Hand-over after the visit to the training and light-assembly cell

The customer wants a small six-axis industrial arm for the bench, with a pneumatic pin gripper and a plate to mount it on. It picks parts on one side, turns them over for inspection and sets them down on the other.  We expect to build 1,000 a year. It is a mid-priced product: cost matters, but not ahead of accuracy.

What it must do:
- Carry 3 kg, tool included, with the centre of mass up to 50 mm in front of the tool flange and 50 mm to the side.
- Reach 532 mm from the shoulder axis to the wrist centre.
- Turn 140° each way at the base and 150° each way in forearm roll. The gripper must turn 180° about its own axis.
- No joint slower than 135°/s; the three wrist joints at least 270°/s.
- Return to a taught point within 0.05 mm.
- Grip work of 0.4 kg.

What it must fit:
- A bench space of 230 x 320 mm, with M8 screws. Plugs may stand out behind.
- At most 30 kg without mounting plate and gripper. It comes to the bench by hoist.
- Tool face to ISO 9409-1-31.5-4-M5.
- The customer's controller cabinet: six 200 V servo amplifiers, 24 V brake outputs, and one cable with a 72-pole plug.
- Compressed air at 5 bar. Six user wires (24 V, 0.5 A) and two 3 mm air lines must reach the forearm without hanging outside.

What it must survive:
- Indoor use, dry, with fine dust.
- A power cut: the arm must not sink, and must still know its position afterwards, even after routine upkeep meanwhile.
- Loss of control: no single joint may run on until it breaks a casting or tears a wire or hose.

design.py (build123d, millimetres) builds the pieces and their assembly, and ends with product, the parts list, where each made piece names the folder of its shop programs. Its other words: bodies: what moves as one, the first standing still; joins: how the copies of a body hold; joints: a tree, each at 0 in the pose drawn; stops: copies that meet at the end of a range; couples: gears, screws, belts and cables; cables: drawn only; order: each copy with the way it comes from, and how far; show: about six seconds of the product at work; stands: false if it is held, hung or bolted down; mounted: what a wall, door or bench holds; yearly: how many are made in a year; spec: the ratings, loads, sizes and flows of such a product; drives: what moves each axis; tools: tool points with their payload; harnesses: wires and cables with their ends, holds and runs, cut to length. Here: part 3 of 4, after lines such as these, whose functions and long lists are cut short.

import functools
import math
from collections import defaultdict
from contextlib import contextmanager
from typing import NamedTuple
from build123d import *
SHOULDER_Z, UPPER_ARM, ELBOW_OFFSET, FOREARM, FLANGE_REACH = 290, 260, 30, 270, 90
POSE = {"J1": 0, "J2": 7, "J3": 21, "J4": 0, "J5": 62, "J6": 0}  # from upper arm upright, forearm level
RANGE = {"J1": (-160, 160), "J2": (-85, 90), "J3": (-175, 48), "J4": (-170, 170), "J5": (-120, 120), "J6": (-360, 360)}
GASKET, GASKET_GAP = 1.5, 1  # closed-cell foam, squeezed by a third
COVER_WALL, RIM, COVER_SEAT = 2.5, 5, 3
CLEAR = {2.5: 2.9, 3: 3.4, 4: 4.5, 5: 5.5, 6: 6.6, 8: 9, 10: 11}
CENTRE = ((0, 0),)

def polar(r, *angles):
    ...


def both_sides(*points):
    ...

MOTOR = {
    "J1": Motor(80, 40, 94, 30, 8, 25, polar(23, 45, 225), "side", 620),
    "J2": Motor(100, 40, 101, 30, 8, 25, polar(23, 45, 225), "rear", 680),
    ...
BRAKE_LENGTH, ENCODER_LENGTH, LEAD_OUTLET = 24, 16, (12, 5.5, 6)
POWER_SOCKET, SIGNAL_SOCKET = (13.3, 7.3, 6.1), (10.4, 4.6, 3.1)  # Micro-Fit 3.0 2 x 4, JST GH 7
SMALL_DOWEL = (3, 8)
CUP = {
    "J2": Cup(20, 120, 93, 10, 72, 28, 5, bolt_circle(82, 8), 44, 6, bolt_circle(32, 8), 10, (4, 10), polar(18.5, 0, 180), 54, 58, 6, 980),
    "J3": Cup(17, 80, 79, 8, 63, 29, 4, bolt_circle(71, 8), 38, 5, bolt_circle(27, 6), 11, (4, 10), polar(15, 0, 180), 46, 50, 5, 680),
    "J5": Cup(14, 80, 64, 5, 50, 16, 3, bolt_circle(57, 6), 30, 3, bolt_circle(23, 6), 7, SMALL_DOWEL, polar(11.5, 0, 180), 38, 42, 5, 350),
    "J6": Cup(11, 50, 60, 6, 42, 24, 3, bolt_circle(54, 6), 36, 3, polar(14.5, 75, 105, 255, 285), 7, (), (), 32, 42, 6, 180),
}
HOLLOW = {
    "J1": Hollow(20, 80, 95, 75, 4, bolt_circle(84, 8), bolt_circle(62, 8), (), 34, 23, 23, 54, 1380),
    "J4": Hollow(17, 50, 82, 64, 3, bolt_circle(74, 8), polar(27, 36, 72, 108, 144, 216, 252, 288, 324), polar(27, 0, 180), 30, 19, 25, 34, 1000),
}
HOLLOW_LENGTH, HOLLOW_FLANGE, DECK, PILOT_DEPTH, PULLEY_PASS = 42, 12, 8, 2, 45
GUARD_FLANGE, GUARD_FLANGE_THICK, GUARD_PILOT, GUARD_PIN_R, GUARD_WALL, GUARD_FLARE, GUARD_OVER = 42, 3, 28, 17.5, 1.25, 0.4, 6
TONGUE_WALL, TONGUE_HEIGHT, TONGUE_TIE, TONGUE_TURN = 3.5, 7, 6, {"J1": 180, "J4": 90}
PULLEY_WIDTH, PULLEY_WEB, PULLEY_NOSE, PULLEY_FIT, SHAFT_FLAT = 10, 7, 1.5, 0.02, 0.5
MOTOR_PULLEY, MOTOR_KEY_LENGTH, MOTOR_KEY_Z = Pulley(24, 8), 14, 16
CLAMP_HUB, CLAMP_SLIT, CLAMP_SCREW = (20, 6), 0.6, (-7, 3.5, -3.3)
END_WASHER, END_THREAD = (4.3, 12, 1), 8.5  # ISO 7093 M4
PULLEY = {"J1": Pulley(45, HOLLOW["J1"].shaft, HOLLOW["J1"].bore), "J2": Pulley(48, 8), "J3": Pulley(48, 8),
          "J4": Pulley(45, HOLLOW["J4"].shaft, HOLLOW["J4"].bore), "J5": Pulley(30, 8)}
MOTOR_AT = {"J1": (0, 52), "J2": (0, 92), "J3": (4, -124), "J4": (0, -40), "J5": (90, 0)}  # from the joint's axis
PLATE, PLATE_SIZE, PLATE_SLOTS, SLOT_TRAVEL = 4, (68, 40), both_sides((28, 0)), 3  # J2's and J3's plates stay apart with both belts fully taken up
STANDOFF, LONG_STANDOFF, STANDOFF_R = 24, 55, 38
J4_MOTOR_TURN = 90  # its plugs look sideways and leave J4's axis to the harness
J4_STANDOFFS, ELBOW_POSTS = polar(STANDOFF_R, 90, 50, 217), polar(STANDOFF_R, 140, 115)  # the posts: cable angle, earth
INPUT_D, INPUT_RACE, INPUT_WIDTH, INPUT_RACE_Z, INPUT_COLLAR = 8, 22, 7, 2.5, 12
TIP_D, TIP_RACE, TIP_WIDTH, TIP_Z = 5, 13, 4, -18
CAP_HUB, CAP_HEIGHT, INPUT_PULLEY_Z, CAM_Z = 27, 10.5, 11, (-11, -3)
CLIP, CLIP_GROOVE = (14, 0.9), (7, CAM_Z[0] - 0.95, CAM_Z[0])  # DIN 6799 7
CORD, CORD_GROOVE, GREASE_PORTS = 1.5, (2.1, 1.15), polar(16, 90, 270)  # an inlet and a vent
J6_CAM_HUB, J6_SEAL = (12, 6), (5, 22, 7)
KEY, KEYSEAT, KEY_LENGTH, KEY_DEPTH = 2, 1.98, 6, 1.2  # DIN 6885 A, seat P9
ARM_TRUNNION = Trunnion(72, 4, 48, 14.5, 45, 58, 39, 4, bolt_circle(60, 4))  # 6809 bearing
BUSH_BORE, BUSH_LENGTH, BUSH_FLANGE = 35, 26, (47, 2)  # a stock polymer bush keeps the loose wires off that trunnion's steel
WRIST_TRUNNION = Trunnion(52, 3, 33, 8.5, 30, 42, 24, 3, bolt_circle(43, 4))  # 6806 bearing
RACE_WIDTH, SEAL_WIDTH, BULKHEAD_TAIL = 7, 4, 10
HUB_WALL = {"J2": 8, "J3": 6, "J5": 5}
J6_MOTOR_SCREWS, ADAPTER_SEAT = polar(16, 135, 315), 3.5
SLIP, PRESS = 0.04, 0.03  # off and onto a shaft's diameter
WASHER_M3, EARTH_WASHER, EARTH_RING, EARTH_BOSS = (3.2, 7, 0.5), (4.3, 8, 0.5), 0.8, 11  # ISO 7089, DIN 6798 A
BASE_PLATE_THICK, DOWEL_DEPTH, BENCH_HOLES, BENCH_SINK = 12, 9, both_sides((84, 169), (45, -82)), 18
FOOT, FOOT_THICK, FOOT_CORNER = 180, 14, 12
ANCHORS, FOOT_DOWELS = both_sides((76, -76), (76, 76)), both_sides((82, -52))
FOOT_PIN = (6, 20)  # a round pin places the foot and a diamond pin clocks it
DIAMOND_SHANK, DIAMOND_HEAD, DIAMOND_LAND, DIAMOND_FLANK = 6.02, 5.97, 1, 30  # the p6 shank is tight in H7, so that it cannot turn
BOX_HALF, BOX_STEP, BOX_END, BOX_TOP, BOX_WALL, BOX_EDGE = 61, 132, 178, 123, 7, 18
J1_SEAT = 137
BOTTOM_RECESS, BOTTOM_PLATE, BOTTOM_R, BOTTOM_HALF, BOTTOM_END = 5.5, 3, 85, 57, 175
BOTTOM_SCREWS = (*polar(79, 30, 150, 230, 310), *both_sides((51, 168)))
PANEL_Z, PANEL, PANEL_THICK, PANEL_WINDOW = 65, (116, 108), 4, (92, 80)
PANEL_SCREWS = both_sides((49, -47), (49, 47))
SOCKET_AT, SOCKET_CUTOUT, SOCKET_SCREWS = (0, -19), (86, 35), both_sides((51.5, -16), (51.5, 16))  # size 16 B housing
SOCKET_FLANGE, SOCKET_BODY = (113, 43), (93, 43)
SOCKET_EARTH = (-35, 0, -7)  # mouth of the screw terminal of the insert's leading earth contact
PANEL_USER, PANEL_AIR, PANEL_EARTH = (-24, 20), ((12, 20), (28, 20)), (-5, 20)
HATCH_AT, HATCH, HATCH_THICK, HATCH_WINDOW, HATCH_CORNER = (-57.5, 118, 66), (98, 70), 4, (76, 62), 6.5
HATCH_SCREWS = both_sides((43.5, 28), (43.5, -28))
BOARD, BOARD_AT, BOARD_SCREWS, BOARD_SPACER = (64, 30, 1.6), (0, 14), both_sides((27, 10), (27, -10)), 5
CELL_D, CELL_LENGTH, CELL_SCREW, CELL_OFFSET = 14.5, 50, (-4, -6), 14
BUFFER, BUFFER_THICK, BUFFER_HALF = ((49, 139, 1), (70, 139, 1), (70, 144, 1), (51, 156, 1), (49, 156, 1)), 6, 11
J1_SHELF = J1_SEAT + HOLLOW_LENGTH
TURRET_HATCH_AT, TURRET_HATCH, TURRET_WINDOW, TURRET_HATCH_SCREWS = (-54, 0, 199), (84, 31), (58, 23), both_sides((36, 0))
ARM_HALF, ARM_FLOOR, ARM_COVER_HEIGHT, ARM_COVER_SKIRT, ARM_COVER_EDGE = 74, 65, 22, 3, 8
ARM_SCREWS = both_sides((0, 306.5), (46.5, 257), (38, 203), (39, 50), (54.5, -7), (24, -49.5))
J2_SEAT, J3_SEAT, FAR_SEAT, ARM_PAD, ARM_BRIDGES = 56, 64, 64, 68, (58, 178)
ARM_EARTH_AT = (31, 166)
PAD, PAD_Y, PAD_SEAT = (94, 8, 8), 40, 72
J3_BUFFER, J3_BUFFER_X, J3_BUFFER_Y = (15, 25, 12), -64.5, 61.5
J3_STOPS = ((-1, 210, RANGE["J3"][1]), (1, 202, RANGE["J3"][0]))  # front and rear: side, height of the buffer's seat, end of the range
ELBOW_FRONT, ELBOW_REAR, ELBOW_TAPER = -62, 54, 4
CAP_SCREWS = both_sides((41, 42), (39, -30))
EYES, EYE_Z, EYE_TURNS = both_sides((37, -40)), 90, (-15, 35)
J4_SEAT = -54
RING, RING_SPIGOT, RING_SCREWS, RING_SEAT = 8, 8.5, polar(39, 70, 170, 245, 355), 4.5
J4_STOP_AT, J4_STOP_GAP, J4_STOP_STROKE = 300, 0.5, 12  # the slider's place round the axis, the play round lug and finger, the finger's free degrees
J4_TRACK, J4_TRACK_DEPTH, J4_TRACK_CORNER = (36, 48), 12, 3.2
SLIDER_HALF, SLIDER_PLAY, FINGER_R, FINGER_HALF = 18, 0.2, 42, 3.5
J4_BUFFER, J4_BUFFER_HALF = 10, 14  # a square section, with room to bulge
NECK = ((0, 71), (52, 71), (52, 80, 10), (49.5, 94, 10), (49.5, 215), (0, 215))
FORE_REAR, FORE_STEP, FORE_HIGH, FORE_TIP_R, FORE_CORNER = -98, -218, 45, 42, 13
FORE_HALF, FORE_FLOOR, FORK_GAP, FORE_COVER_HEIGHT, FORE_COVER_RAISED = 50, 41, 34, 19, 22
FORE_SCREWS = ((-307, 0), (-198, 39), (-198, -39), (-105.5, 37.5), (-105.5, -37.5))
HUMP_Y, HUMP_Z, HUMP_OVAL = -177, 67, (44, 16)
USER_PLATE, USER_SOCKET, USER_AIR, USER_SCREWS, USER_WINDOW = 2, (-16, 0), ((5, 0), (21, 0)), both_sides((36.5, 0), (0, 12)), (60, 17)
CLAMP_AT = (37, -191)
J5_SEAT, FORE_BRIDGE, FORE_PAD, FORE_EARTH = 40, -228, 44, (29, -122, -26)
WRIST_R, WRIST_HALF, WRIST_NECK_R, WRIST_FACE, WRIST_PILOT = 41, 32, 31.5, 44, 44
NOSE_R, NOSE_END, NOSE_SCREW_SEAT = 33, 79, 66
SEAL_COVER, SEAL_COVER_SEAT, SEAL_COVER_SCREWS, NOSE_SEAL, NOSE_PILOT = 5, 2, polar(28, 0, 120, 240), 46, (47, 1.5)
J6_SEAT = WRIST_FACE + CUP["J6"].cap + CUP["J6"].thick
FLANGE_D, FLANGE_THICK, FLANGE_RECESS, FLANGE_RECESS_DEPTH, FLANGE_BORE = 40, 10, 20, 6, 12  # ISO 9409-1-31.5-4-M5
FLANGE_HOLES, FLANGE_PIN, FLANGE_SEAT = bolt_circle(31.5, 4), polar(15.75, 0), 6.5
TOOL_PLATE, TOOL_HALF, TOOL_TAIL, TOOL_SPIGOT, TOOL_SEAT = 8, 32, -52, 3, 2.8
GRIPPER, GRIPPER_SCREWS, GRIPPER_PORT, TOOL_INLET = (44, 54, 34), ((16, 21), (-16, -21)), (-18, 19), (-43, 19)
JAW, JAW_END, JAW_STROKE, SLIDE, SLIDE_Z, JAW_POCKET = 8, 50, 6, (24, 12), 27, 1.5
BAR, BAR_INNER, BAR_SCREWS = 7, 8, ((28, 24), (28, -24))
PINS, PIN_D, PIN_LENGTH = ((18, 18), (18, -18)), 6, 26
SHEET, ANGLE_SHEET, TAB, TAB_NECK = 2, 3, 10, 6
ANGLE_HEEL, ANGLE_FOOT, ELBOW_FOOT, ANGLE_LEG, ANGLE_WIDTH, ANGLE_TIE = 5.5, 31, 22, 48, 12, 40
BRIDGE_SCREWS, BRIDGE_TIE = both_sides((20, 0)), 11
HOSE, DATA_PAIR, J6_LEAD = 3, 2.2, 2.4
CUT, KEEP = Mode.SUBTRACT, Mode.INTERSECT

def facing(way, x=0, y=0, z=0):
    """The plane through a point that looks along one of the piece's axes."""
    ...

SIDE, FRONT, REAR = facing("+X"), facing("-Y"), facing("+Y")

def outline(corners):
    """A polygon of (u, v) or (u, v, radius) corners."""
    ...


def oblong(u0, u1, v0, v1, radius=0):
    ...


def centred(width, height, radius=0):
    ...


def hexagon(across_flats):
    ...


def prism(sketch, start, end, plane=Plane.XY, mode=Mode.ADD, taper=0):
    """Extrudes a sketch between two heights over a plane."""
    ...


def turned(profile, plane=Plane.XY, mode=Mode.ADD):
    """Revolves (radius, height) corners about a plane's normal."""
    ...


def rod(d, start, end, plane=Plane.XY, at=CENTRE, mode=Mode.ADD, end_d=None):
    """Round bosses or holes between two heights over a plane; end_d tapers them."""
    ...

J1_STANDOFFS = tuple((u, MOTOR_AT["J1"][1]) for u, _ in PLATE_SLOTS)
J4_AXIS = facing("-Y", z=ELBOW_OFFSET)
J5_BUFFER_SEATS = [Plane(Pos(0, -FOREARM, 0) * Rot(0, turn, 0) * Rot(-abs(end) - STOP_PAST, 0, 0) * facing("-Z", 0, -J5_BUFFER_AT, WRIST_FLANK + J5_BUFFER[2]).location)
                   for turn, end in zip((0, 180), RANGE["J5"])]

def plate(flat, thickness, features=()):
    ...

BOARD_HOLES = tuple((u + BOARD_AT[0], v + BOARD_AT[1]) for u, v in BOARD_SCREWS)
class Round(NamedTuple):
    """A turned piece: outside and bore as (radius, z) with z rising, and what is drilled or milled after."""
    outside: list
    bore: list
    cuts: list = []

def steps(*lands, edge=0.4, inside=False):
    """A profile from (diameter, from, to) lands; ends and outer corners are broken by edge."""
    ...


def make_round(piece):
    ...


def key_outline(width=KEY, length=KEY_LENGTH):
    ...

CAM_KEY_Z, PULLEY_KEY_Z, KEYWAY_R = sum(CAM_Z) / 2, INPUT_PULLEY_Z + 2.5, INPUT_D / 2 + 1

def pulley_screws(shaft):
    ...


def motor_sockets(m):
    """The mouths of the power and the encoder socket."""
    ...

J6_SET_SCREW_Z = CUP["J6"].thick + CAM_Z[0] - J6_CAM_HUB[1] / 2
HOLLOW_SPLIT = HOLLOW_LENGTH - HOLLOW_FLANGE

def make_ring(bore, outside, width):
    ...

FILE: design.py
def make_diamond_pin():
    """Its head bears on two lands, at +y and -y."""
    length, r, land = FOOT_PIN[1], DIAMOND_HEAD / 2, DIAMOND_LAND / 2
    tip = math.sqrt(r ** 2 - land ** 2) + land / math.tan(math.radians(DIAMOND_FLANK))
    waist = tip * math.tan(math.radians(DIAMOND_FLANK))
    with BuildSketch() as head:
        Circle(r)
        add(outline([(waist, 0), (0, tip), (-waist, 0), (0, -tip)]), mode=KEEP)
    with BuildPart() as p:
        rod(DIAMOND_SHANK, 0, DOWEL_DEPTH)
        prism(head.sketch, DOWEL_DEPTH, length)
        turned([(0, 0), *steps((DIAMOND_SHANK, 0, length), edge=0.6), (0, length)], mode=KEEP)
    return p.part


def make_race(bore, outside, width, inner):
    r = bore / 2 + (outside - bore) / 6 + (0 if inner else 0.03)
    track = [(r, 0), (r, width / 2 - 1), (r + 1, width / 2), (r, width / 2 + 1), (r, width)]
    seat = (bore if inner else outside) / 2
    with BuildPart() as p:
        turned([*track, (seat, width), (seat, 0)])
    return p.part


def make_lip_seal(shaft, outside, width=SEAL_WIDTH):
    r, seat = shaft / 2 - 0.15, outside / 2 + 0.1
    with BuildPart() as p:
        turned([(seat, 0), (seat, width), (r + 0.8, width), (r, 1.5), (r, 0.8), (r + 1, 0.8),
                (r + 1.6, width - 1), (seat - 1, width - 1), (seat - 1, 0)])
    return p.part


def make_cable_bush():
    flange, thick = BUSH_FLANGE
    end = thick - BUSH_LENGTH
    return make_round(Round(steps((ARM_TRUNNION.bore + 3 * PRESS, end, 0), (flange, 0, thick)), steps((BUSH_BORE, end, thick), edge=0.8, inside=True)))


def make_cam_clip():
    (outside, thick), groove = CLIP, CLIP_GROOVE[0]
    with BuildPart() as p:
        add(make_ring(groove, outside, thick))
        prism(oblong(0, outside, -2.9, 2.9), 0, thick, mode=CUT)
    return p.part


def make_o_ring(bore, cord):
    with BuildPart() as p:
        Torus((bore + cord) / 2, cord / 2)
    return p.part


def make_key(length):
    return plate(key_outline(KEY, length), KEY)


def make_standoff(length):
    with BuildPart() as p:
        prism(hexagon(7), 0, length)
        rod(4, -7, 0)
        rod(4, length - 10, length, mode=CUT)
    return p.part


def make_lifting_eye():
    with BuildPart() as p:
        with Locations(facing("-Y", z=17.5)):
            Torus(13.15, 3.15)
        rod(16, 0, 5, end_d=14)
        rod(8, -13, 0)
    return p.part


def make_bulkhead(d, nose, tail, mouth):
    """A panel socket or air union: collar on the panel's face at z = 0, thread behind it."""
    with BuildPart() as p:
        rod(d, -tail, nose)
        prism(hexagon(d + 2), 0, 3)
        rod(mouth, 2, nose, mode=CUT)
        if mouth == HOSE:
            rod(HOSE - 1, -tail, nose, mode=CUT)
        else:
            prism(centred(*SIGNAL_SOCKET[:2]), -tail, SIGNAL_SOCKET[2] - tail, mode=CUT)
    return p.part


def make_nut(d, height=3):
    with BuildPart() as p:
        prism(hexagon(d + 3), 0, height)
        rod(d, 0, height, mode=CUT)
    return p.part


SOCKET_HEIGHT, HOOD_END = 29, 88
HOOD_PINS = both_sides((32, SOCKET_HEIGHT + 10))


def insert_outline():
    return centred(SOCKET_CUTOUT[0] - 1, SOCKET_CUTOUT[1] - 1, 2)


def make_socket_insert():
    """Its ears lie on ledges in the housing; their captive screws are left off"""
    with BuildPart() as p:
        prism(insert_outline(), 0, SOCKET_HEIGHT + 10)
        prism(centred(SOCKET_CUTOUT[0] + 3, SOCKET_CUTOUT[1] - 7), SOCKET_HEIGHT - 3, SOCKET_HEIGHT)
        u, v, mouth = SOCKET_EARTH
        prism(Pos(u, v) * centred(8, 10, 1), mouth, 0)
        rod(6, 4, 6, facing("-X", u, v, mouth / 2))
        rod(3, mouth, 0, at=[(u, v)], mode=CUT)
    return p.part


def make_robot_socket():
    with BuildPart() as p:
        prism(centred(*SOCKET_FLANGE, 4), 0, 4)
        prism(centred(*SOCKET_BODY, 5), 4, SOCKET_HEIGHT)
        add(make_socket_insert(), mode=CUT)
        rod(CLEAR[4], 0, 4, at=SOCKET_SCREWS, mode=CUT)
        for way in ("+Y", "-Y"):  # locking levers
            for u, v in HOOD_PINS:
                prism(oblong(u - 6, u + 6, 10, v + 6, 5), 21.5, 24, facing(way))
                rod(7, 24, 26, facing(way), [(u, 16)])
            rod(4.1, 21.5, 24, facing(way), HOOD_PINS, CUT)
    return p.part


def make_robot_plug():
    with BuildPart() as p:
        prism(centred(*SOCKET_BODY, 5), SOCKET_HEIGHT, HOOD_END)
        fillet(p.edges().group_by(Axis.Z)[-1], 4)
        for way in ("+Y", "-Y"):
            rod(4, 21.5, 24.1, facing(way), HOOD_PINS)
            rod(7, 24.1, 26, facing(way), HOOD_PINS)
        prism(hexagon(30), HOOD_END, HOOD_END + 8)
        rod(28, HOOD_END + 8, HOOD_END + 22, end_d=23)
        prism(insert_outline(), SOCKET_HEIGHT, HOOD_END - 5, mode=CUT)
        rod(17, SOCKET_HEIGHT, HOOD_END + 22, mode=CUT)
    return p.part


CELL_AXIS = facing("+X", y=-CELL_OFFSET, z=CELL_D / 2 + 1)


def make_battery_clip():
    with BuildPart() as p:
        prism(oblong(-5, 5, -CELL_OFFSET, 4), 0, 1.5)
        rod(CELL_D + 2.4, -5, 5, CELL_AXIS)
        rod(CELL_D, -5, 5, CELL_AXIS, mode=CUT)
        rod(CLEAR[3], 0, 1.5, mode=CUT)
    return p.part


FITTING_HEIGHT = 22


def make_air_fitting():
    with BuildPart() as p:
        rod(5, -3, 0)
        prism(hexagon(10), 0, 7)
        rod(10, 7, FITTING_HEIGHT)
        rod(2.5, -3, FITTING_HEIGHT, mode=CUT)
    return p.part


# ================================================================ places, bodies and order of assembly
BASE = Pos(0, 0, BASE_PLATE_THICK)
TURRET = BASE * Rot(0, 0, POSE["J1"])
ARM = TURRET * Pos(0, 0, SHOULDER_Z) * Rot(POSE["J2"], 0, 0)
ELBOW = ARM * Pos(0, 0, UPPER_ARM) * Rot(POSE["J3"], 0, 0)
FORE = ELBOW * Pos(0, 0, ELBOW_OFFSET) * Rot(0, -POSE["J4"], 0)
WRIST = FORE * Pos(0, -FOREARM, 0) * Rot(POSE["J5"], 0, 0)
NOSE = WRIST * FRONT.location
TOOL = NOSE * Pos(0, 0, FLANGE_REACH) * Rot(0, 0, POSE["J6"])
FLIP = Rot(180, 0, 0)
LINKS = {"J1": ("base", "turret"), "J2": ("turret", "upper arm"), "J3": ("upper arm", "elbow"),
         "J4": ("elbow", "forearm"), "J5": ("forearm", "wrist"), "J6": ("wrist", "flange")}

PLACES, BODIES, MOTOR_PLACE = defaultdict(list), defaultdict(list), {}
ORDER, JOINS, JOINTS, COUPLES = [[]], [], [], []


def on(frame, way, x=0, y=0, z=0):
    return frame * facing(way, x, y, z).location


def up(place, z):
    return place * Pos(0, 0, z)


def point(place, x=0, y=0, z=0):
    return [round(v, 3) for v in (place * Pos(x, y, z)).position]


def heading(place, x=0, y=0, z=1):
    return [round(v, 6) for v in ((place * Pos(x, y, z)).position - place.position).normalized()]


def copy(piece, body, place):
    PLACES[piece].append(place)
    BODIES[body].append(f"{piece}-{len(PLACES[piece])}")
    return BODIES[body][-1]


def step(names, place=None, travel=0):
    """Copies come down the place's z axis over travel; a negative travel brings them up it."""
    way = {"from": heading(place, z=travel), "travel": abs(travel)} if travel else {}
    ORDER[-1].append({"put": names, **way})
    return names


def fit(piece, body, place, travel=0, at=CENTRE, join=None):
    names = step([copy(piece, body, place * Pos(u, v)) for u, v in at], place, travel)
    if join:
        JOINS.extend([name, *join] for name in names)
    return names[0]


def screws(d, length, body, place, at=CENTRE, travel=60):
    """Screws, set screws and spacers go in with thread locker; those on plastic covers have a nylon patch instead."""
    return fit(f"Screw M{d}x{length}", body, place, travel, at)


@contextmanager
def group(name, place, travel):
    """A sub-assembly that is built aside and then put in as one."""
    ORDER.append([])
    yield
    built = ORDER.pop()
    ORDER[0].append({"group": name, "steps": built})
    step([f"@{name}"], place, travel)


def hinge(name, parent, child, place, **more):
    JOINTS.append({"name": name, "type": "hinge", "on": parent, "moves": child, "at": point(place), "axis": heading(place), **more})


def axis(joint, place):
    hinge(joint, *LINKS[joint], place, range=[end - POSE[joint] for end in RANGE[joint]])


def bearing(size, body, shaft_body, place, travel, housing=None):
    """The outer ring is pressed into the housing, or slides in its seat if none is named."""
    outer, inner = step([copy(f"Bearing {size} outer", body, place), copy(f"Bearing {size} inner", shaft_body, place)], place, travel)
    if housing:
        JOINS.append([outer, housing, "press"])
    return inner


def motor_pulley(joint, place, z):
    """Its hub looks toward the motor where there is room for it."""
    rotor, seat = f"{joint} rotor", up(place, z) if z - CLAMP_HUB[1] > PLATE else up(place, z + PULLEY_WIDTH) * FLIP
    fit("Motor key", rotor, on(place, "+X", MOTOR[joint].shaft / 2 - KEY_DEPTH, z=MOTOR_KEY_Z), 40, join=(f"{rotor}-1", "press"))
    name, = step([copy("Motor pulley", rotor, seat)], place, 30)
    screws(2.5, 10, rotor, on(seat, "+Y", *CLAMP_SCREW))
    JOINS.append([name, f"{rotor}-1", "clamp"])
    return name


def earth_stud(body, seat, length, travel):
    """A toothed washer bites the bare, machined seat under the ring; the screw goes in dry, with the harness."""
    washer = fit("Earth washer", body, seat, travel)
    fit(f"Screw M4x{length}", body, up(seat, EARTH_WASHER[2] + EARTH_RING), travel)
    return washer, up(seat, EARTH_WASHER[2])


def reducer(joint, body, output_body, place, ratio, turn=0, cam_turn=0):
    """Places circular spline, flexspline and wave generator, and gives their names."""
    fast = f"{joint} input" if joint in PULLEY else f"{joint} rotor"
    names = [copy(f"{joint} circular spline", body, place), copy(f"{joint} flexspline", output_body, place * Rot(0, 0, turn)),
             copy(f"{joint} wave generator", fast, place * Rot(0, 0, cam_turn))]
    hinge(fast, body, fast, place)
    COUPLES.append({"follows": fast, "drive": joint, "ratio": ratio, "between": [names[2], names[1]], "unit": True})
    return names


def mouth_cord(unit, body, seat):
    fit(f"O-ring {unit.cord_bore}", body, up(seat, unit.thick - CORD_GROOVE[1] / 2), 30)


def motor(joint, body, place, travel):
    MOTOR_PLACE[joint] = place
    fixed = [copy(f"{joint} {part}", body, place) for part in ("stator", "brake", "encoder")]
    step([*fixed, copy(f"{joint} rotor", f"{joint} rotor", place)], place, travel)


def belt_drive(joint, body, face, pulley_z, driven, travel, turn=0):
    """face lies on the joint's axis, level with the motor's flange; the pulleys start pulley_z above it."""
    place, rotor = face * Pos(*MOTOR_AT[joint]) * Rot(0, 0, turn), f"{joint} rotor"
    with group(f"{joint} motor", place, travel):
        fit(*(("J4 motor plate", body, face) if joint == "J4" else ("Motor plate", body, place)))
        motor(joint, body, place, -40)
        screws(4, 10, body, up(place, -5) * FLIP, [(u, -v) for u, v in MOTOR[joint].holes], 110)
        small = motor_pulley(joint, place, pulley_z)
    belt = copy(f"{joint} belt", body, up(face, pulley_z))
    # The endless belt comes in hung on the motor pulley, slides onto the unflanged driven one and is tensioned in the plate's slots
    ORDER[-1].append({"put": [belt], "in_place": "wound"})
    hinge(rotor, body, rotor, place)
    COUPLES.append({"follows": rotor, "drive": f"{joint} input", "between": [small, driven], "belt": belt})
    return place


def hollow_drive(joint, link, seat):
    """Guard tube, reducer and pulley go onto the driven link while it lies aside."""
    unit, (parent, child) = HOLLOW[joint], LINKS[joint]
    axis(joint, up(seat, HOLLOW_SPLIT - 5))
    shelf = up(seat, HOLLOW_LENGTH) * Rot(0, 0, TONGUE_TURN[joint])
    fit("Dowel 3x8", child, shelf, -70, polar(GUARD_PIN_R, 0), (link, "press"))
    fit(f"{joint} guard tube", child, shelf, -160, join=(link, "press"))
    parts = reducer(joint, parent, child, seat, -unit.ratio)
    with group(f"{joint} reducer", seat, -110):
        step(parts)
        if unit.dowel_holes:
            fit("Dowel 3x8", parent, up(seat, -SMALL_DOWEL[1] / 2), -30, unit.dowel_holes, (parts[0], "press"))
        driven = fit(f"{joint} pulley", f"{joint} input", up(seat, -unit.tail), -30)
        screws(3, 12, f"{joint} input", up(seat, -unit.tail) * FLIP, pulley_screws(unit.shaft))
    screws(4, 20, child, up(seat, HOLLOW_SPLIT) * FLIP, unit.flange_holes, 70)
    return driven


def cup_drive(joint, body, output_body, seat, hub_length, length, wheel):
    """The reducer enters through the cheek; its output is screwed from inside, through the opposite bearing."""
    unit, fast, back = CUP[joint], f"{joint} input", up(seat, CUP[joint].thick)
    axis(joint, up(seat, 5.5 - unit.reach))
    sense = 1 if output_body == LINKS[joint][1] else -1
    *splines, cam = reducer(joint, body, output_body, seat, -sense * unit.ratio, sense * POSE[joint])
    output, (d, pin_length) = up(seat, -unit.reach) * Rot(0, 0, sense * POSE[joint]), unit.dowel
    with group(f"{joint} reducer", seat, 70):
        step(splines)
        fit(f"Dowel {d}x{pin_length}", output_body, up(output, -pin_length / 2), -20, unit.dowel_holes, (splines[1], "press"))
        mouth_cord(unit, body, seat)
    screws(unit.hub_screw, hub_length, output_body, up(output, -HUB_WALL[joint]) * FLIP, unit.hub_holes, 130)
    with group(f"{joint} input", back, 50):  # all pressing is done on the bench; cam and tip bearing then slide into the greased cup
        cap = fit(f"{joint} input cap", body, back)
        race = bearing(608, body, fast, up(back, INPUT_RACE_Z), -20, cap)
        fit("Lip seal 12", body, up(back, -PILOT_DEPTH), -20, join=(cap, "press"))
        shaft = fit("Input shaft", fast, back, -40)
        fit("Key", fast, on(back, "+X", INPUT_D / 2 - KEY_DEPTH, z=CAM_KEY_Z), 50, join=(shaft, "press"))
        step([cam], back, -30)
        step([copy("Cam clip", fast, up(back, CAM_Z[0] - CLIP[1]))], on(back, "-X"), 40)
        tip = bearing(695, output_body, fast, up(back, TIP_Z), -20)
        JOINS.extend([name, shaft, "press"] for name in (race, cam, tip))
        fit("Set screw M4x5", body, up(back, unit.cap), 30, GREASE_PORTS)  # grease plugs, with thread sealant
        fit("Key", fast, on(back, "+X", INPUT_D / 2 - KEY_DEPTH, z=PULLEY_KEY_Z), 50, join=(shaft, "press"))
        driven = fit(wheel, fast, up(back, INPUT_PULLEY_Z), 30)
        fit("End washer", fast, up(back, INPUT_PULLEY_Z + PULLEY_WEB), 20)
        fit("Button screw", fast, up(back, INPUT_PULLEY_Z + PULLEY_WEB + END_WASHER[2]), 30)  # with thread locker
    screws(unit.screw, length, body, up(back, unit.cap), unit.holes)
    return driven


def support_bearing(link, body, seat):
    """Bearing and lip seal on the cable side of J2 or J3."""
    bearing(6809, body, "upper arm", up(seat, -ARM_TRUNNION.pilot_length - RACE_WIDTH), 30, link)
    fit("Lip seal 48", body, up(seat, 0.5 - ARM_TRUNNION.pilot_length), 30, join=(link, "press"))


def close_fork(piece, sizes, body, seat, length):
    name = fit(piece, body, seat, 50)
    screws(sizes.screw, length, body, up(seat, sizes.thick), sizes.holes)
    if sizes is ARM_TRUNNION:
        fit("Cable bush", body, up(seat, sizes.thick), 40, join=(name, "press"))


def user_connections(body, face, thickness, socket, air):
    for piece, nut, points in (("User socket", "Socket nut", [socket]), ("Air union", "Union nut", air)):
        fit(piece, body, face, 30, points)
        fit(nut, body, up(face, -thickness - 3), -30, points)


def cover(piece, seal, body, rim, at, d, length):
    fit(seal, body, up(rim, (GASKET_GAP - GASKET) / 2), 40)
    fit(piece, body, up(rim, GASKET_GAP), 50)
    screws(d, length, body, up(rim, GASKET_GAP + COVER_SEAT), at)


# J1
fit("Base", "base", BASE)
UNDER_DECK = on(BASE, "-Z", z=J1_SEAT - DECK) * Rot(0, 0, 180)
J2_FAR = on(ARM, "-X", -FAR_SEAT)

with group("turret", BASE, 60):
    fit("Turret", "turret", TURRET)
    support_bearing("Turret-1", "turret", J2_FAR)
    for side in (1, -1):
        buffer = copy("J1 buffer", "turret", up(on(TURRET * Rot(0, 0, side * BUFFER_HALF), "-X"), min(side, 0) * BUFFER_THICK))
        JOINS.append([*step([buffer], TURRET, -50), "Turret-1", "glue"])
    j1_pulley = hollow_drive("J1", "Turret-1", up(BASE, J1_SEAT))
screws(4, 16, "base", UNDER_DECK, HOLLOW["J1"].body_holes, 150)
fit("Standoff", "base", UNDER_DECK, 150, J1_STANDOFFS)
j1_motor = belt_drive("J1", "base", up(BASE, J1_SEAT - DECK - STANDOFF - PLATE), DECK + STANDOFF + PLATE - HOLLOW["J1"].tail, j1_pulley, -140)
screws(4, 12, "base", j1_motor * FLIP, PLATE_SLOTS, 120)
fit("Long standoff", "base", UNDER_DECK, 150, [(0, -STANDOFF_R)])
BASE_ANGLE = UNDER_DECK * Pos(0, -STANDOFF_R, LONG_STANDOFF) * Rot(0, 0, 45)
fit("Cable angle", "base", BASE_ANGLE, 90)
screws(4, 10, "base", up(BASE_ANGLE, ANGLE_SHEET), travel=90)

# J2
with group("upper arm", ARM, 150):
    fit("Upper arm", "upper arm", ARM)
    fit("Stop pad", "upper arm", on(ARM, "-Z", -5, z=PAD_SEAT), 20, [(0, PAD_Y), (0, -PAD_Y)], ("Upper arm-1", "glue"))  # they meet the turret at 93 degrees
    for side, ledge, _ in J3_STOPS:
        buffer = copy("J3 buffer", "upper arm", ARM * Pos(J3_BUFFER_X, side * J3_BUFFER_Y, ledge))
        JOINS.append([*step([buffer], on(ARM, "-X"), 30), "Upper arm-1", "glue"])
j2_pulley = cup_drive("J2", "upper arm", "turret", on(ARM, "+X", J2_SEAT), 16, 25, "Arm pulley")
TURRET_EARTH = on(TURRET, "-X", J2_SEAT - CUP["J2"].reach - HUB_WALL["J2"] - STANDOFF, z=SHOULDER_Z)
fit("Standoff", "turret", up(TURRET_EARTH, -STANDOFF), 110)
close_fork("Arm trunnion", ARM_TRUNNION, "upper arm", J2_FAR, 12)

# J4, then J3
J3_FAR, J4_PLACE = on(ARM, "-X", -FAR_SEAT, z=UPPER_ARM), ELBOW * J4_AXIS.location
BULKHEAD = up(J4_PLACE, -J4_SEAT - DECK) * FLIP
STOP_TRACK = up(J4_PLACE, -ELBOW_FRONT - J4_TRACK_DEPTH) * Rot(0, 0, J4_STOP_AT)
with group("elbow", ARM, 150):
    fit("Elbow", "elbow", ELBOW)
    support_bearing("Elbow-1", "elbow", J3_FAR)
    fit("J4 stop slider", "elbow", STOP_TRACK, 30)
    for side in (1, -1):
        fit("J4 buffer", "elbow", STOP_TRACK * Rot(0, 0, side * (SLIDER_HALF + J4_BUFFER_HALF)), 30, join=("Elbow-1", "glue"))  # by its far end
    fit("Seal ring", "elbow", up(J4_PLACE, -ELBOW_FRONT), 30)
    screws(3, 12, "elbow", up(J4_PLACE, RING_SEAT - ELBOW_FRONT), RING_SCREWS)
    with group("forearm", J4_PLACE, 70):
        fit("Forearm", "forearm", FORE)
        for rebate in J5_BUFFER_SEATS:
            fit("J5 buffer", "forearm", FORE * rebate.location, 80, join=("Forearm-1", "glue"))
        j4_pulley = hollow_drive("J4", "Forearm-1", up(J4_PLACE, -J4_SEAT))
        NECK_FACE = on(FORE, "+Y", y=-NECK[0][1])
        fit("Lip seal 70", "forearm", NECK_FACE * FLIP, -60, join=("Forearm-1", "press"))
    fit("Washer M3", "elbow", BULKHEAD, 130, HOLLOW["J4"].body_holes)
    screws(3, 16, "elbow", up(BULKHEAD, WASHER_M3[2]), HOLLOW["J4"].body_holes, 130)
j3_pulley = cup_drive("J3", "upper arm", "elbow", on(ARM, "+X", J3_SEAT, z=UPPER_ARM), 16, 20, "Arm pulley")
close_fork("Arm trunnion", ARM_TRUNNION, "upper arm", J3_FAR, 12)
for name, z, seat_x, wheel in (("J2", 0, J2_SEAT, j2_pulley), ("J3", UPPER_ARM, J3_SEAT, j3_pulley)):
    arm_motor = belt_drive(name, "upper arm", on(ARM, "+X", ARM_PAD, z=z), seat_x + CUP[name].thick + INPUT_PULLEY_Z - ARM_PAD, wheel, 130)
    screws(4, 10, "upper arm", up(arm_motor, PLATE), PLATE_SLOTS)
J4_FACE, J4_POSTS = up(J4_PLACE, -J4_SEAT - DECK - STANDOFF - PLATE), [(u, -v) for u, v in J4_STANDOFFS]
fit("Standoff", "elbow", BULKHEAD, 130, J4_POSTS)
belt_drive("J4", "elbow", J4_FACE, DECK + STANDOFF + PLATE - HOLLOW["J4"].tail, j4_pulley, -120, J4_MOTOR_TURN)
screws(4, 12, "elbow", J4_FACE * FLIP, J4_POSTS, 110)
ANGLE_POST, ELBOW_EARTH = (J4_PLACE * Pos(u, v, -J4_SEAT - DECK - LONG_STANDOFF) * FLIP for u, v in ELBOW_POSTS)
for post in (ANGLE_POST, ELBOW_EARTH):
    fit("Long standoff", "elbow", up(post, -LONG_STANDOFF), 130)
ELBOW_ANGLE = ANGLE_POST * Rot(0, 0, 90)
step([copy("Elbow angle", "elbow", ELBOW_ANGLE)], on(ELBOW * Rot(0, 0, -6), "+Y"), 90)
screws(4, 10, "elbow", up(ELBOW_ANGLE, ANGLE_SHEET), travel=100)

# J5
J5_FAR = on(FORE, "-X", -J5_SEAT, -FOREARM)
with group("wrist", on(FORE, "-Y"), 110):
    fit("Wrist", "wrist", WRIST)
    bearing(6806, "wrist", "forearm", up(J5_FAR, -WRIST_TRUNNION.pilot_length - RACE_WIDTH), 30, "Wrist-1")
j5_pulley = cup_drive("J5", "forearm", "wrist", on(FORE, "+X", J5_SEAT, -FOREARM), 10, 16, "J5 pulley")
close_fork("Wrist trunnion", WRIST_TRUNNION, "forearm", J5_FAR, 8)
j5_motor = belt_drive("J5", "forearm", on(FORE, "+X", J5_SEAT, -FOREARM), CUP["J5"].thick + INPUT_PULLEY_Z, j5_pulley, 120, -90)
screws(4, 10, "forearm", up(j5_motor, PLATE), PLATE_SLOTS)

# J6
ADAPTER = up(NOSE, WRIST_FACE + CUP["J6"].cap) * FLIP
axis("J6", up(NOSE, J6_SEAT + CUP["J6"].reach - 5.5))
J6_PLACE = up(NOSE, J6_SEAT) * FLIP
*j6_splines, j6_cam = reducer("J6", "wrist", "flange", J6_PLACE, CUP["J6"].ratio, cam_turn=-90)
with group("J6 motor", NOSE, 100):
    adapter = fit("J6 adapter", "wrist", ADAPTER)
    fit("Lip seal 5", "wrist", up(ADAPTER, -PILOT_DEPTH), -20, join=(adapter, "press"))
    motor("J6", "wrist", up(NOSE, WRIST_FACE - PILOT_DEPTH) * Rot(0, 0, 90), -40)
    screws(3, 10, "wrist", up(ADAPTER, ADAPTER_SEAT) * FLIP, J6_MOTOR_SCREWS)  # with sealant under their heads
    step([j6_cam], NOSE, 30)
    fit("Set screw M3x4", "J6 rotor", on(J6_PLACE * Rot(0, 0, -90), "+X", J6_CAM_HUB[0] / 2, z=J6_SET_SCREW_Z), 30)
with group("J6 reducer", NOSE, 50):
    step(j6_splines)
    mouth_cord(CUP["J6"], "wrist", J6_PLACE)
fit("Wrist nose", "wrist", NOSE, 50)
screws(3, 30, "wrist", up(NOSE, NOSE_SCREW_SEAT), CUP["J6"].holes)
fit("Tool flange", "flange", up(TOOL, -FLANGE_THICK), 30)
screws(3, 12, "flange", up(TOOL, FLANGE_SEAT - FLANGE_THICK), CUP["J6"].hub_holes)
fit("Seal cover", "wrist", up(NOSE, NOSE_END), 30)
screws(3, 8, "wrist", up(NOSE, NOSE_END + SEAL_COVER_SEAT), SEAL_COVER_SCREWS)
fit("Lip seal 40", "wrist", up(NOSE, NOSE_END + SEAL_COVER - SEAL_WIDTH), 30, join=("Seal cover-1", "press"))

# Cable supports and connectors
BRIDGE_PLACES = [on(ARM, "-X", -ARM_PAD, z=ARM_BRIDGES[0]), on(ARM, "-X", -ARM_PAD, z=ARM_BRIDGES[1]) * Rot(0, 0, 180),
                 on(FORE, "-X", -FORE_PAD, FORE_BRIDGE) * Rot(0, 0, 90)]
for bridge, link in zip(BRIDGE_PLACES, ("upper arm", "upper arm", "forearm")):
    fit("Cable bridge", link, bridge, 30)
    screws(3, 8, link, up(bridge, SHEET), BRIDGE_SCREWS)
PANEL_BACK = on(BASE, "+Y", y=BOX_END, z=PANEL_Z)
PANEL_FACE = up(PANEL_BACK, PANEL_THICK)
SOCKET_PLACE, EARTH_PLACE = PANEL_FACE * Pos(*SOCKET_AT), PANEL_BACK * Pos(*PANEL_EARTH) * FLIP
with group("connector plate", PANEL_BACK, 50):
    fit("Connector plate", "base", PANEL_BACK)
    step([copy(half, "base", SOCKET_PLACE) for half in ("Robot socket", "Socket insert", "Robot plug")], SOCKET_PLACE, 40)
    screws(4, 10, "base", up(SOCKET_PLACE, 4), SOCKET_SCREWS)
    user_connections("base", PANEL_FACE, PANEL_THICK, PANEL_USER, PANEL_AIR)
    EARTH_STUDS = {"base": earth_stud("base", EARTH_PLACE, 10, 60)}
    fit("Earth nut", "base", PANEL_FACE, 20, [PANEL_EARTH])
screws(4, 10, "base", PANEL_FACE, PANEL_SCREWS)
for link, earth_seat in (("turret", TURRET_EARTH), ("upper arm", on(ARM, "-X", -ARM_PAD) * Pos(*ARM_EARTH_AT)), ("elbow", ELBOW_EARTH), ("forearm", on(FORE, "-X", *FORE_EARTH))):
    EARTH_STUDS[link] = earth_stud(link, earth_seat, 8, 100)
USER_FACE = on(FORE, "-Y", y=HUMP_Y - USER_PLATE, z=HUMP_Z)
with group("user plate", USER_FACE, 30):
    fit("User plate", "forearm", up(USER_FACE, -USER_PLATE))
    user_connections("forearm", USER_FACE, USER_PLATE, USER_SOCKET, USER_AIR)
screws(3, 8, "forearm", USER_FACE, USER_SCREWS)

# Cell and board sit on the inside of a hatch, and come out with it while the robot stays bolted down.
HATCH_INSIDE = on(BASE, "+X", *HATCH_AT)
BOARD_PLACE, CLIP_PLACE = HATCH_INSIDE * Pos(*BOARD_AT, BOARD_SPACER), HATCH_INSIDE * Pos(*CELL_SCREW)
CELL_PLACE = up(CLIP_PLACE * CELL_AXIS.location, -CELL_LENGTH / 2)
fit("Battery hatch gasket", "base", up(HATCH_INSIDE, (GASKET_GAP - GASKET) / 2), -40)
with group("battery hatch", HATCH_INSIDE, -50):
    fit("Battery hatch", "base", up(HATCH_INSIDE, -HATCH_THICK))
    fit("Board spacer", "base", HATCH_INSIDE, 20, BOARD_HOLES)
    fit("Battery board", "base", BOARD_PLACE, 30)
    screws(3, 10, "base", up(BOARD_PLACE, BOARD[2]), BOARD_SCREWS)
    fit("Battery clip", "base", CLIP_PLACE, 30)
    fit("Battery", "base", CELL_PLACE, 80, join=("Battery clip-1", "clamp"))
    screws(3, 5, "base", up(CLIP_PLACE, 1.5))
screws(4, 10, "base", up(HATCH_INSIDE, -HATCH_THICK) * FLIP, HATCH_SCREWS)

# Covers and outer fittings
TURRET_HATCH_PLACE = on(TURRET, "-X", *TURRET_HATCH_AT)
fit("Turret hatch gasket", "turret", up(TURRET_HATCH_PLACE, -(GASKET_GAP + GASKET) / 2), 60)
fit("Turret hatch", "turret", TURRET_HATCH_PLACE, 60)
fit("Button screw", "turret", up(TURRET_HATCH_PLACE, SHEET), 60, TURRET_HATCH_SCREWS)
for way in ("+X", "-X"):
    cover("Arm cover", "Arm gasket", "upper arm", up(on(ARM, way), ARM_HALF), ARM_SCREWS, 4, 10)
for turn in (0, 180):
    cover("Forearm cover", "Forearm gasket", "forearm", on(FORE * Rot(0, turn, 0), "+X", FORE_HALF), FORE_SCREWS, 3, 10)
cover("Elbow cap", "Elbow gasket", "elbow", on(ELBOW, "+Y", y=ELBOW_REAR), CAP_SCREWS, 3, 10)
fit("Bottom plate", "base", up(BASE, BOTTOM_RECESS - BOTTOM_PLATE), -30)
fit("Button screw", "base", up(BASE, BOTTOM_RECESS - BOTTOM_PLATE) * Rot(0, 180, 0), 30, BOTTOM_SCREWS)
for eye, turn in zip(EYES, EYE_TURNS):
    fit("Lifting eye", "elbow", ELBOW * Pos(*eye, EYE_Z) * Rot(0, 0, turn), 30)
CLAMP_PLACE = FORE * Pos(*CLAMP_AT, FORE_HIGH)
fit("Hose clamp", "forearm", CLAMP_PLACE, 50)
screws(4, 10, "forearm", up(CLAMP_PLACE, ANGLE_SHEET))
# The plate is screwed to the bench first and the robot lowered onto it by its eyes; here it comes from below
with group("base plate", BASE, -30):
    base_plate = fit("Base plate", "base", up(BASE, -BASE_PLATE_THICK))
    for pin, hole in zip(("Foot dowel", "Diamond pin"), FOOT_DOWELS):  # the diamond's lands stand square to the line between the two
        fit(pin, "base", up(BASE, -DOWEL_DEPTH), 30, [hole], (base_plate, "press"))  # the round one is m6 in H7, drawn at nominal size
for x, y in ANCHORS:
    for piece, z in (("Anchor washer", FOOT_THICK), ("Lock washer", FOOT_THICK + 2), ("Screw M10x30", FOOT_THICK + 4.5)):
        ORDER[0].append({"put": [copy(piece, "base", BASE * Pos(x, y, z))], "path": [[0, 0, 35], [math.copysign(60, x), 0, 0]]})

# Gripper
fit("Dowel", "flange", up(TOOL, -6), 30, FLANGE_PIN, ("Tool flange-1", "press"))  # m6 in H7, drawn at nominal size
fit("Tool plate", "flange", TOOL, 30)
screws(5, 8, "flange", up(TOOL, TOOL_SEAT), FLANGE_HOLES)
fit("Set screw M4x5", "flange", on(TOOL, "-X", TOOL_TAIL, GRIPPER_PORT[1], TOOL_PLATE / 2 + 0.5), 20)  # plugs the air passage, with thread sealant
FITTING_PLACE = on(TOOL, "-Z", *TOOL_INLET)
fit("Air fitting", "flange", FITTING_PLACE, 10)
fit("O-ring 3", "flange", up(TOOL, TOOL_PLATE + 0.4), 20, [GRIPPER_PORT])
JAWS = {"jaw 1": TOOL, "jaw 2": TOOL * Rot(0, 0, 180)}
step([copy("Gripper body", "flange", TOOL), *(copy("Gripper slide", jaw, side) for jaw, side in JAWS.items())], TOOL, 40)
screws(4, 40, "flange", up(TOOL, TOOL_PLATE + GRIPPER[2]), GRIPPER_SCREWS)
for jaw, side in JAWS.items():
    jaw_place = on(side, "+X", TOOL_HALF - JAW, z=SLIDE_Z)
    JOINTS.append({"name": jaw, "type": "slide", "on": "flange", "moves": jaw, "at": point(side, 12, 0, SLIDE_Z), "axis": heading(jaw_place), "range": [0, JAW_STROKE]})
    fit("Jaw", jaw, jaw_place, 20)
    screws(4, 10, jaw, up(jaw_place, JAW - 4.2))
    bar = fit("Finger bar", jaw, up(side, JAW_END), 20)
    screws(3, 10, jaw, up(side, JAW_END + BAR / 2), BAR_SCREWS)
    fit("Finger pin", jaw, up(side, JAW_END + BAR), 20, PINS, (bar, "press"))


# ================================================================ wiring
# The controller, with the mains breaker and fuses, stands in its own cabinet; its motor, brake, encoder and earth lines pass the robot socket on the base.
#   Motors: three phases and earth each, from six 200 V amplifiers; 0.9 A at most without end, 2.9 A peak.
#   Brakes: 24 V, 0.3 A each, from six brake outputs. The pendant's stop button drops the contactors and the brakes.
#   Encoders: 5 V, 0.1 A each, and a screened twisted pair to each amplifier, whose drain has a contact in every plug.
#   Turn counts: 3.6 V, 30 uA each, from the battery through the board's diodes and 100 ohm resistors.
#   Earth: the insert's leading earth contact feeds a crimped star. From it go the connector plate's stud, an earth wire to each of the six
#     motors, and an AWG18 bond that runs on through the barrels of the rings on turret, upper arm, elbow and forearm; no casting is a link
#     in it. The wrist holds no wires but J6's, and is bonded through that motor's bare flange.
#   User lines: six wires, 24 V 0.5 A, and two air hoses from the connector plate to the forearm; hoses and all their fittings are rated above 5 bar.
# Across the joints the wires lie loose and greased, with no jacket or sleeve round them, so that each twists by itself.
# The wrap of cloth tape that pads them under each tie is not drawn
# The motors' Micro-Fit 3.0 plugs are rated 600 V, and two empty cavities part the phases from the brake's pair.
# All contacts are crimped on the bench. The two wide housings under the upper arm's cover go on after their contacts have passed J1 and J2;
# the small plugs pass one after another on staggered tails, and the wiring is tested in the arm. The plug pairs there part the robot at J3,
# and a new J4 belt goes on over them; a new J1 belt goes over the socket's insert.
POWER_WIRES = (("U", 1, "red", 0.9), ("V", 2, "white", 0.9), ("W", 5, "blue", 0.9), ("PE", 6, "green-yellow", 0), ("BK+", 4, "orange", 0.3), ("BK-", 8, "black", 0.3))
BOND = "AWG18 flex PTFE 600 V green-yellow"
BOND_PIN, MAIN_EARTH = "power.7", "1.5 mm2 flex green-yellow"
SCREENED = "screened PTFE robot cable, twisted pairs and drain, torsion-rated, 600 V jacket"
OUTER_AXES, DATA_PINS = ("J4", "J5", "J6"), (3, 4, 7)
# The plug pairs in the upper arm and in the forearm: kind, and where the two halves meet
ARM_PLUGS = {"power": ("Micro-Fit 2x10", (-70, 0, 120)), "signals": ("DF11 2x14", (-80, 0, 120)),
             "hose 1": ("fitting", (-88, -6, 120)), "hose 2": ("fitting", (-88, 6, 120))}
WRIST_PLUGS = {"J6 power": ("Micro-Fit 2x4", (-36, -146, -18)), "J6 encoder": ("PicoBlade 7", (-36, -146, -28))}  # PicoBlade wire to wire: 51021 in 51047


def socket(part, by, mouth):
    return {"on": part, "by": by, "at": point(mouth), "out": heading(mouth), "row": heading(mouth, 1, 0, 0)}


def tie(part, place, x, y, z, along=(0, 0, 1)):
    return {"tie": part, "at": point(place, x, y, z), "along": heading(place, *along)}


def earth_ring(body, out):
    """A ring that passes the bond on has a 2.5 mm2 barrel, made for its two wires together."""
    washer, place = EARTH_STUDS[body]
    return {"on": washer, "by": "ring M4", "at": point(place), "out": out, "row": heading(place)}


def way(frame, *points):
    return [point(frame, *p) for p in points]


def plug_pairs(plugs, body, frame, out, other):
    """One harness's halves of some inline plugs."""
    return {name: {"by": by, "body": body, "at": point(frame, *at), "out": heading(frame, *out), "row": heading(frame, 0, 1, 0), "mates": f"{other}.{name}"}
            for name, (by, at) in plugs.items()}


def motor_ends(*joints):
    ends = {}
    for joint in joints:
        part = f"{joint} {'encoder' if MOTOR[joint].outlet == 'rear' else 'brake'}-1"
        for kind, by, mouth in zip(("power", "encoder"), ("Micro-Fit 2x4", "JST GH 7"), motor_sockets(MOTOR[joint])):
            ends[f"{joint} {kind}"] = {**socket(part, by, MOTOR_PLACE[joint] * mouth.location), "keyed": "axis sleeve and lead length"}
    return ends


def user_ends(k, face, at, air):
    ends = {"user": socket(f"User socket-{k}", "JST GH 7", face * Pos(*at, -BULKHEAD_TAIL) * FLIP)}
    for n, union in enumerate(air, 1):
        ends[f"air {n}"] = socket(f"Air union-{2 * k - 2 + n}", "fitting", face * Pos(*union, -BULKHEAD_TAIL) * FLIP)
    return ends


def motor_pins(end):
    return [f"{end}.{pin}" for _, pin, _, _ in POWER_WIRES]


def arm_plug_pins(joint):
    """Phases and earths take the first six columns of the upper arm's power plug, the bond the seventh, and the brakes the last three."""
    k = OUTER_AXES.index(joint)
    return [f"power.{pin}" for pin in (2 * k + 1, 2 * k + 2, 2 * k + 11, 2 * k + 12, k + 8, k + 18)]


def power_wires(joint, starts, ends):
    return [[net if net == "PE" else f"{joint} {net}", start, end, f"AWG24 flex PTFE 600 V {colour}", amps]
            for (net, _, colour, amps), start, end in zip(POWER_WIRES, starts, ends)]


def signal_cores(line):
    """Net, colour and amps of an encoder's or the user's lines, pin by pin."""
    colours = ("red", "black", "blue", "white", "yellow", "brown", "grey")
    if line == "USER":
        return [(f"USER{k}", colour, 0.5) for k, colour in enumerate(colours[:6], 1)]
    nets = (*(f"{line} {net}" for net in ("5V", "0V", "DATA+", "DATA-")), f"BAT{line[1]}", "GND", f"{line} SCREEN")
    return list(zip(nets, colours, (0.1, 0.1, 0.02, 0.02, 0.001, 0.001, 0)))


def signal_pins(line, end):
    """Seven pins for each line; in the upper arm's plug the lines lie one after another."""
    first = 7 * (*OUTER_AXES, "USER").index(line) if end == "signals" else 0
    return [(end, first + pin) for pin in range(1, 8)]


def lay_signals(wires, cables, line, starts, ends):
    """Adds a line's wires, all AWG26 from contact to contact; an encoder's data and drain are a screened pair."""
    pair = []
    for pin, ((net, colour, amps), (start, a), (end, b)) in enumerate(zip(signal_cores(line), starts, ends), 1):
        if line in MOTOR and pin in DATA_PINS:
            pair.append([net, str(a), str(b), colour, amps])
        else:
            wires.append([net, f"{start}.{a}", f"{end}.{b}", f"AWG26 flex PTFE 600 V {colour}", amps])
    if pair:
        cables.append({"kind": f"2x0.14 {SCREENED}", "d": DATA_PAIR, "from": starts[0][0], "to": ends[0][0], "cores": pair})


def hoses():
    return [{"kind": f"PU hose {HOSE}x{HOSE - 1}", "d": HOSE, "from": f"air {k}", "to": f"hose {k}"} for k in (1, 2)]

def base_harness():
    """From the robot socket to J1, J2, J3 and the upper arm's plugs; it takes J1's turn along the axis, from the base's floor up into the turret."""
    ends = {
        "socket": {**socket("Robot socket-1", "heavy-duty 72", SOCKET_PLACE * FLIP), "drawn": "Socket insert-1", "amps": 10},
        "board": {"board": "Battery board-1", "ref": "J3"},
        "socket earth": socket("Socket insert-1", "ferrule", SOCKET_PLACE * Pos(*SOCKET_EARTH) * FLIP),
        "star": {"by": "splice", "at": point(BASE, 36, 136, 46), "along": heading(BASE, 0, -1, 0)},
        **user_ends(1, PANEL_FACE, PANEL_USER, PANEL_AIR), **motor_ends("J1", "J2", "J3"),
        **plug_pairs(ARM_PLUGS, "upper arm", ARM, (0, 0, -1), "Forearm"),
        "earth": earth_ring("base", heading(BASE, 1, 0, -1.5)),
        "turret earth": earth_ring("turret", heading(TURRET, 0, 1, -1)),
        "arm earth": earth_ring("upper arm", heading(ARM, z=-1)),
    }
    for wide in ("power", "signals"):
        ends[wide]["fitted_in_place"] = True
    bond = ("star.1", "turret earth.1", "arm earth.1", BOND_PIN)
    wires = [["PE", "socket earth.1", "star.1", MAIN_EARTH], ["PE", "star.1", "earth.1", MAIN_EARTH], *(["PE", *link, BOND] for link in zip(bond, bond[1:]))]
    cables = hoses()
    lay_signals(wires, cables, "USER", signal_pins("USER", "user"), signal_pins("USER", "signals"))
    power_contacts, signal_contacts = iter(range(1, 31)), iter(range(43, 73))  # twelve empty contacts lie between the two
    for k, joint in enumerate(MOTOR):
        outer = joint in OUTER_AXES
        starts = ["star.1" if net == "PE" else f"socket.{next(power_contacts)}" for net, *_ in POWER_WIRES]
        wires += power_wires(joint, starts, arm_plug_pins(joint) if outer else motor_pins(f"{joint} power"))
        starts = [("board", 2 * k + pin - 4) if pin in (5, 6) else ("socket", next(signal_contacts)) for pin in range(1, 8)]
        lay_signals(wires, cables, joint, starts, signal_pins(joint, "signals" if outer else f"{joint} encoder"))
    holds = {
        "fan": {"at": point(BASE, 14, 136, 42), "along": heading(BASE, 0.3, -1, -0.1)},
        "box": {"at": point(BASE, 28, 94, 36), "along": heading(BASE, 0.3, -1, -0.1)},
        "base": tie("Cable angle-1", BASE_ANGLE, ANGLE_FOOT + 7.5, 0, ANGLE_TIE, (0, -1, 0)),
        "turret": tie("J1 guard tube-1", TURRET, 1.5, 0, J1_SHELF + DECK + HOLLOW["J1"].tongue - TONGUE_TIE),
        "lower arm": tie("Cable bridge-1", BRIDGE_PLACES[0], 0, BRIDGE_TIE, 10.5, (0, 1, 0)),
    }
    runs = [
        ["socket", 51, "fan"], ["fan", 45, "box"], ["user", 100, "box"],
        ["board", 150, *way(BASE, (-18, 108, 76), (-30, 100, 46), (-14, 102, 24)), "fan"],  # a service loop: the hatch turns out with the encoders still fed
        ["air 1", 110, "box"], ["air 2", 120, "box"], ["fan", 65, "J1 power"], ["fan", 70, "J1 encoder"],
        ["socket earth", 38, "star"], ["earth", 68, "star"], ["star", 48, "box"],
        {"via": ["box", 140, *way(BASE, (32, 70, 34), (31, 38, 34), (2, 14, 34)), "base"], "cover": "tape"},
        ["base", 350, *way(BASE, (-42, -35, 30), (-25, -56, 22), (5, -54, 16), (9, -28, 16), (2, -6, 27), (0, 0, 48), (0, 0, 108), (0, 0, 185)), "turret"],
        ["turret", 78, *way(TURRET, (-2, 18, 262)), "turret earth"],
        ["turret", 183, *way(TURRET, (-4, 0, 266), (-30, 0, 288)), *way(ARM, (-62, 0, -2), (-80, 0, 18)), "lower arm"],
        ["lower arm", 42, "J2 power"], ["lower arm", 60, "J2 encoder"], ["lower arm", 85, "J3 power"], ["lower arm", 103, "J3 encoder"],
        ["lower arm", 45, "power"], ["lower arm", 49, "signals"], ["lower arm", 55, "hose 1"], ["lower arm", 55, "hose 2"], ["lower arm", 100, "arm earth"],
    ]
    return {"name": "Base", "after": "@connector plate", "ends": ends, "holds": holds, "runs": runs, "wires": wires, "cables": cables}


def forearm_harness():
    """From the upper arm's plugs to J4, J5, the user plate and J6's plugs; it takes J4's turn along the axis, from the elbow's cap into the forearm."""
    ends = {
        **plug_pairs(ARM_PLUGS, "upper arm", ARM, (0, 0, 1), "Base"), **plug_pairs(WRIST_PLUGS, "forearm", FORE, (1, 0, 0), "Wrist"),
        **user_ends(2, USER_FACE, USER_SOCKET, USER_AIR), **motor_ends("J4", "J5"),
        "elbow earth": earth_ring("elbow", heading(ELBOW, 1, 0, 0)),
        "forearm earth": earth_ring("forearm", heading(FORE, 0, -1, 0)),
    }
    wires = [["PE", BOND_PIN, "elbow earth.1", BOND], ["PE", "elbow earth.1", "forearm earth.1", BOND]]
    cables = hoses()
    lay_signals(wires, cables, "USER", signal_pins("USER", "signals"), signal_pins("USER", "user"))
    for joint in OUTER_AXES:
        wires += power_wires(joint, arm_plug_pins(joint), motor_pins(f"{joint} power"))
        lay_signals(wires, cables, joint, signal_pins(joint, "signals"), signal_pins(joint, f"{joint} encoder"))
    holds = {
        "upper arm": tie("Cable bridge-2", BRIDGE_PLACES[1], 0, BRIDGE_TIE, 9, (0, -1, 0)),
        "elbow": tie("Elbow angle-1", ELBOW_ANGLE, ELBOW_FOOT + 6.5, 0, ANGLE_TIE),
        "forearm": tie("J4 guard tube-1", J4_PLACE, 0, -1.5, HOLLOW_LENGTH - J4_SEAT + DECK + HOLLOW["J4"].tongue - TONGUE_TIE),
    }
    runs = [
        ["power", 41, "upper arm"], ["signals", 45, "upper arm"], ["hose 1", 52, "upper arm"], ["hose 2", 52, "upper arm"],
        ["upper arm", 182, *way(ARM, (-82, 0, 230), (-68, 0, 257)), *way(ELBOW, (-42, 4, 4), (-29, 22, 18)), "elbow"],
        ["elbow", 70, *way(ELBOW, (-31, 62, 12), (-36, 48, -6)), "J4 power"], ["elbow", 80, "elbow earth"],
        ["elbow", 85, *way(ELBOW, (-29, 67, 16), (-35, 62, -4), (-38, 48, -10)), "J4 encoder"],
        ["elbow", 265, *way(ELBOW, (-22, 68, 33), (-4, 70, 42), (8, 54, 40), (4, 30, 32), (0, 0, 30)), *way(J4_PLACE, (0, 0, 26), (0, 0, 100)), "forearm"],
        ["forearm", 25, "J5 power"], ["forearm", 110, *way(FORE, (-4, -152, 13), (-10, -139, 27), (-16, -125, 14), (-19, -139, 0)), "J5 encoder"],
        ["forearm", 100, "user"], ["forearm", 102, "air 1"], ["forearm", 102, "air 2"],
        ["forearm", 40, "J6 power"], ["forearm", 55, "J6 encoder"], ["forearm", 46, "forearm earth"],
    ]
    return {"name": "Forearm", "after": "@connector plate", "ends": ends, "holds": holds, "runs": runs, "wires": wires, "cables": cables}


def wrist_harness():
    """J6's own leads: tied to the motor, they cross J5 through the trunnion and are tied again before their plugs."""
    m, place, (_, height, length) = MOTOR["J6"], MOTOR_PLACE["J6"], LEAD_OUTLET
    side = (m.square + height) / 2
    ends = {"leads": {**socket("J6 encoder-1", "lead", place * Pos(0, side, length - m.length)), "pitch": 0.7},
            **plug_pairs(WRIST_PLUGS, "forearm", FORE, (-1, 0, 0), "Forearm")}
    holds = {"motor": tie("J6 encoder-1", place, 0, side, ENCODER_LENGTH - 2 - m.length),
             "cheek": tie("Cable bridge-3", BRIDGE_PLACES[2], 0, BRIDGE_TIE, 5, (0, 1, 0))}
    runs = [["leads", 8, "motor"], ["motor", 116, *way(FORE, (-32, -275, -2), (-54, -272, 0), (-61, -248, 0)), "cheek"],
            ["cheek", 85, "J6 power"], ["cheek", 95, "J6 encoder"]]
    return {"name": "Wrist", "after": "@connector plate", "ends": ends, "holds": holds, "runs": runs,
            "wires": power_wires("J6", [f"leads.{pin}" for pin in range(1, 7)], motor_pins("J6 power")),
            "cables": [{"kind": f"6x0.05 {SCREENED}", "d": J6_LEAD, "from": "leads", "to": "J6 encoder",
                        "cores": [[net, str(7 + pin), str(pin), colour, amps] for pin, (net, colour, amps) in enumerate(signal_cores("J6"), 1)]}]}


def battery_lead():
    return {"name": "Battery lead", "after": "Battery-1",
            "ends": {"cell": {**socket("Battery-1", "lead", up(CELL_PLACE, CELL_LENGTH)), "pitch": 3}, "board": {"board": "Battery board-1", "ref": "J2"}},
            "runs": [["cell", 42, "board"]],
            "wires": [["CELL_B", "cell.1", "board.1", "AWG26 red", 0.001], ["GND", "cell.2", "board.2", "AWG26 black", 0.001]]}


HOSE_TAIL = ("flange", TOOL, (-42, 46, -54), (0.35, 0.8, -0.5))


def gripper_hose():
    """The hose from the tool plate's fitting goes on in the dress pack, to the user's valve."""
    body, frame, at, way = HOSE_TAIL
    tail = {"by": "open", "body": body, "at": point(frame, *at), "out": heading(frame, *(-v for v in way))}
    return {"name": "Gripper air", "ends": {"gripper": socket("Air fitting-1", "fitting", up(FITTING_PLACE, FITTING_HEIGHT)), "dress pack": tail},
            "runs": [["gripper", 46, "dress pack"]], "cables": [{"kind": "PU hose 6x4 black", "d": 6, "from": "dress pack", "to": "gripper"}]}


# The user's dress pack: two sleeved hoses from the bench, one to the gripper and one spare. They are tied to the hose clamp and slide in a loose
# loop on a lifting eye, so that J4 draws them from the bench. They have slack at the wrist for TOOL_RANGE only, and are only drawn
def dress(d, *stations):
    return {"d": d, "finish": "black rubber", "through": [[body, point(frame, *at), heading(frame, *way)] for body, frame, at, way in stations]}


def cable_tie(body, frame, at, way):
    """A white band round the sleeve."""
    edges = (Vector(at) + side * Vector(way).normalized() for side in (-3, 0))
    return {**dress(13.5, *((body, frame, edge, way) for edge in edges)), "finish": "white plastic"}


SLEEVE_END = ("forearm", FORE, (30, -308, 32), (-0.3, -1, -0.45))
SLEEVE = (("base", BASE, (176, 240, 6 - BASE_PLATE_THICK), (0, 0, 1)), ("base", BASE, (135, 185, 105), (-0.6, -0.4, 0.7)), ("upper arm", ARM, (66, 92, 10), (0, 0, 1)),
          ("upper arm", ARM, (50, 90, 215), (-0.1, 0, 1)), ("elbow", ELBOW, (44, 48, 78), (0, -0.8, 0.6)), ("elbow", ELBOW, (56, -36, 118), (0, -1, 0)),
          ("forearm", FORE, (57, -191, 70), (0, -1, -0.25)), SLEEVE_END)
DRESS_PACK = [
    dress(12, *SLEEVE),
    dress(6, HOSE_TAIL, (*SLEEVE_END[:3], [-v for v in SLEEVE_END[3]])),
    dress(6, SLEEVE_END, ("forearm", FORE, (2, -326, 22), (-1, 0, 0.6)), ("forearm", FORE, (-6, -291, 60), (0.1, 1, 0.4)),
          ("forearm", FORE, (22, -204, 68), (0.7, 0.7, 0.1)), ("forearm", FORE, (57, -191, 79), (1, 0.4, 0)), ("forearm", FORE, (90, -166, 62), (0.8, 0.6, -0.5))),
    *(cable_tie(*station) for station in SLEEVE[1:]),
]
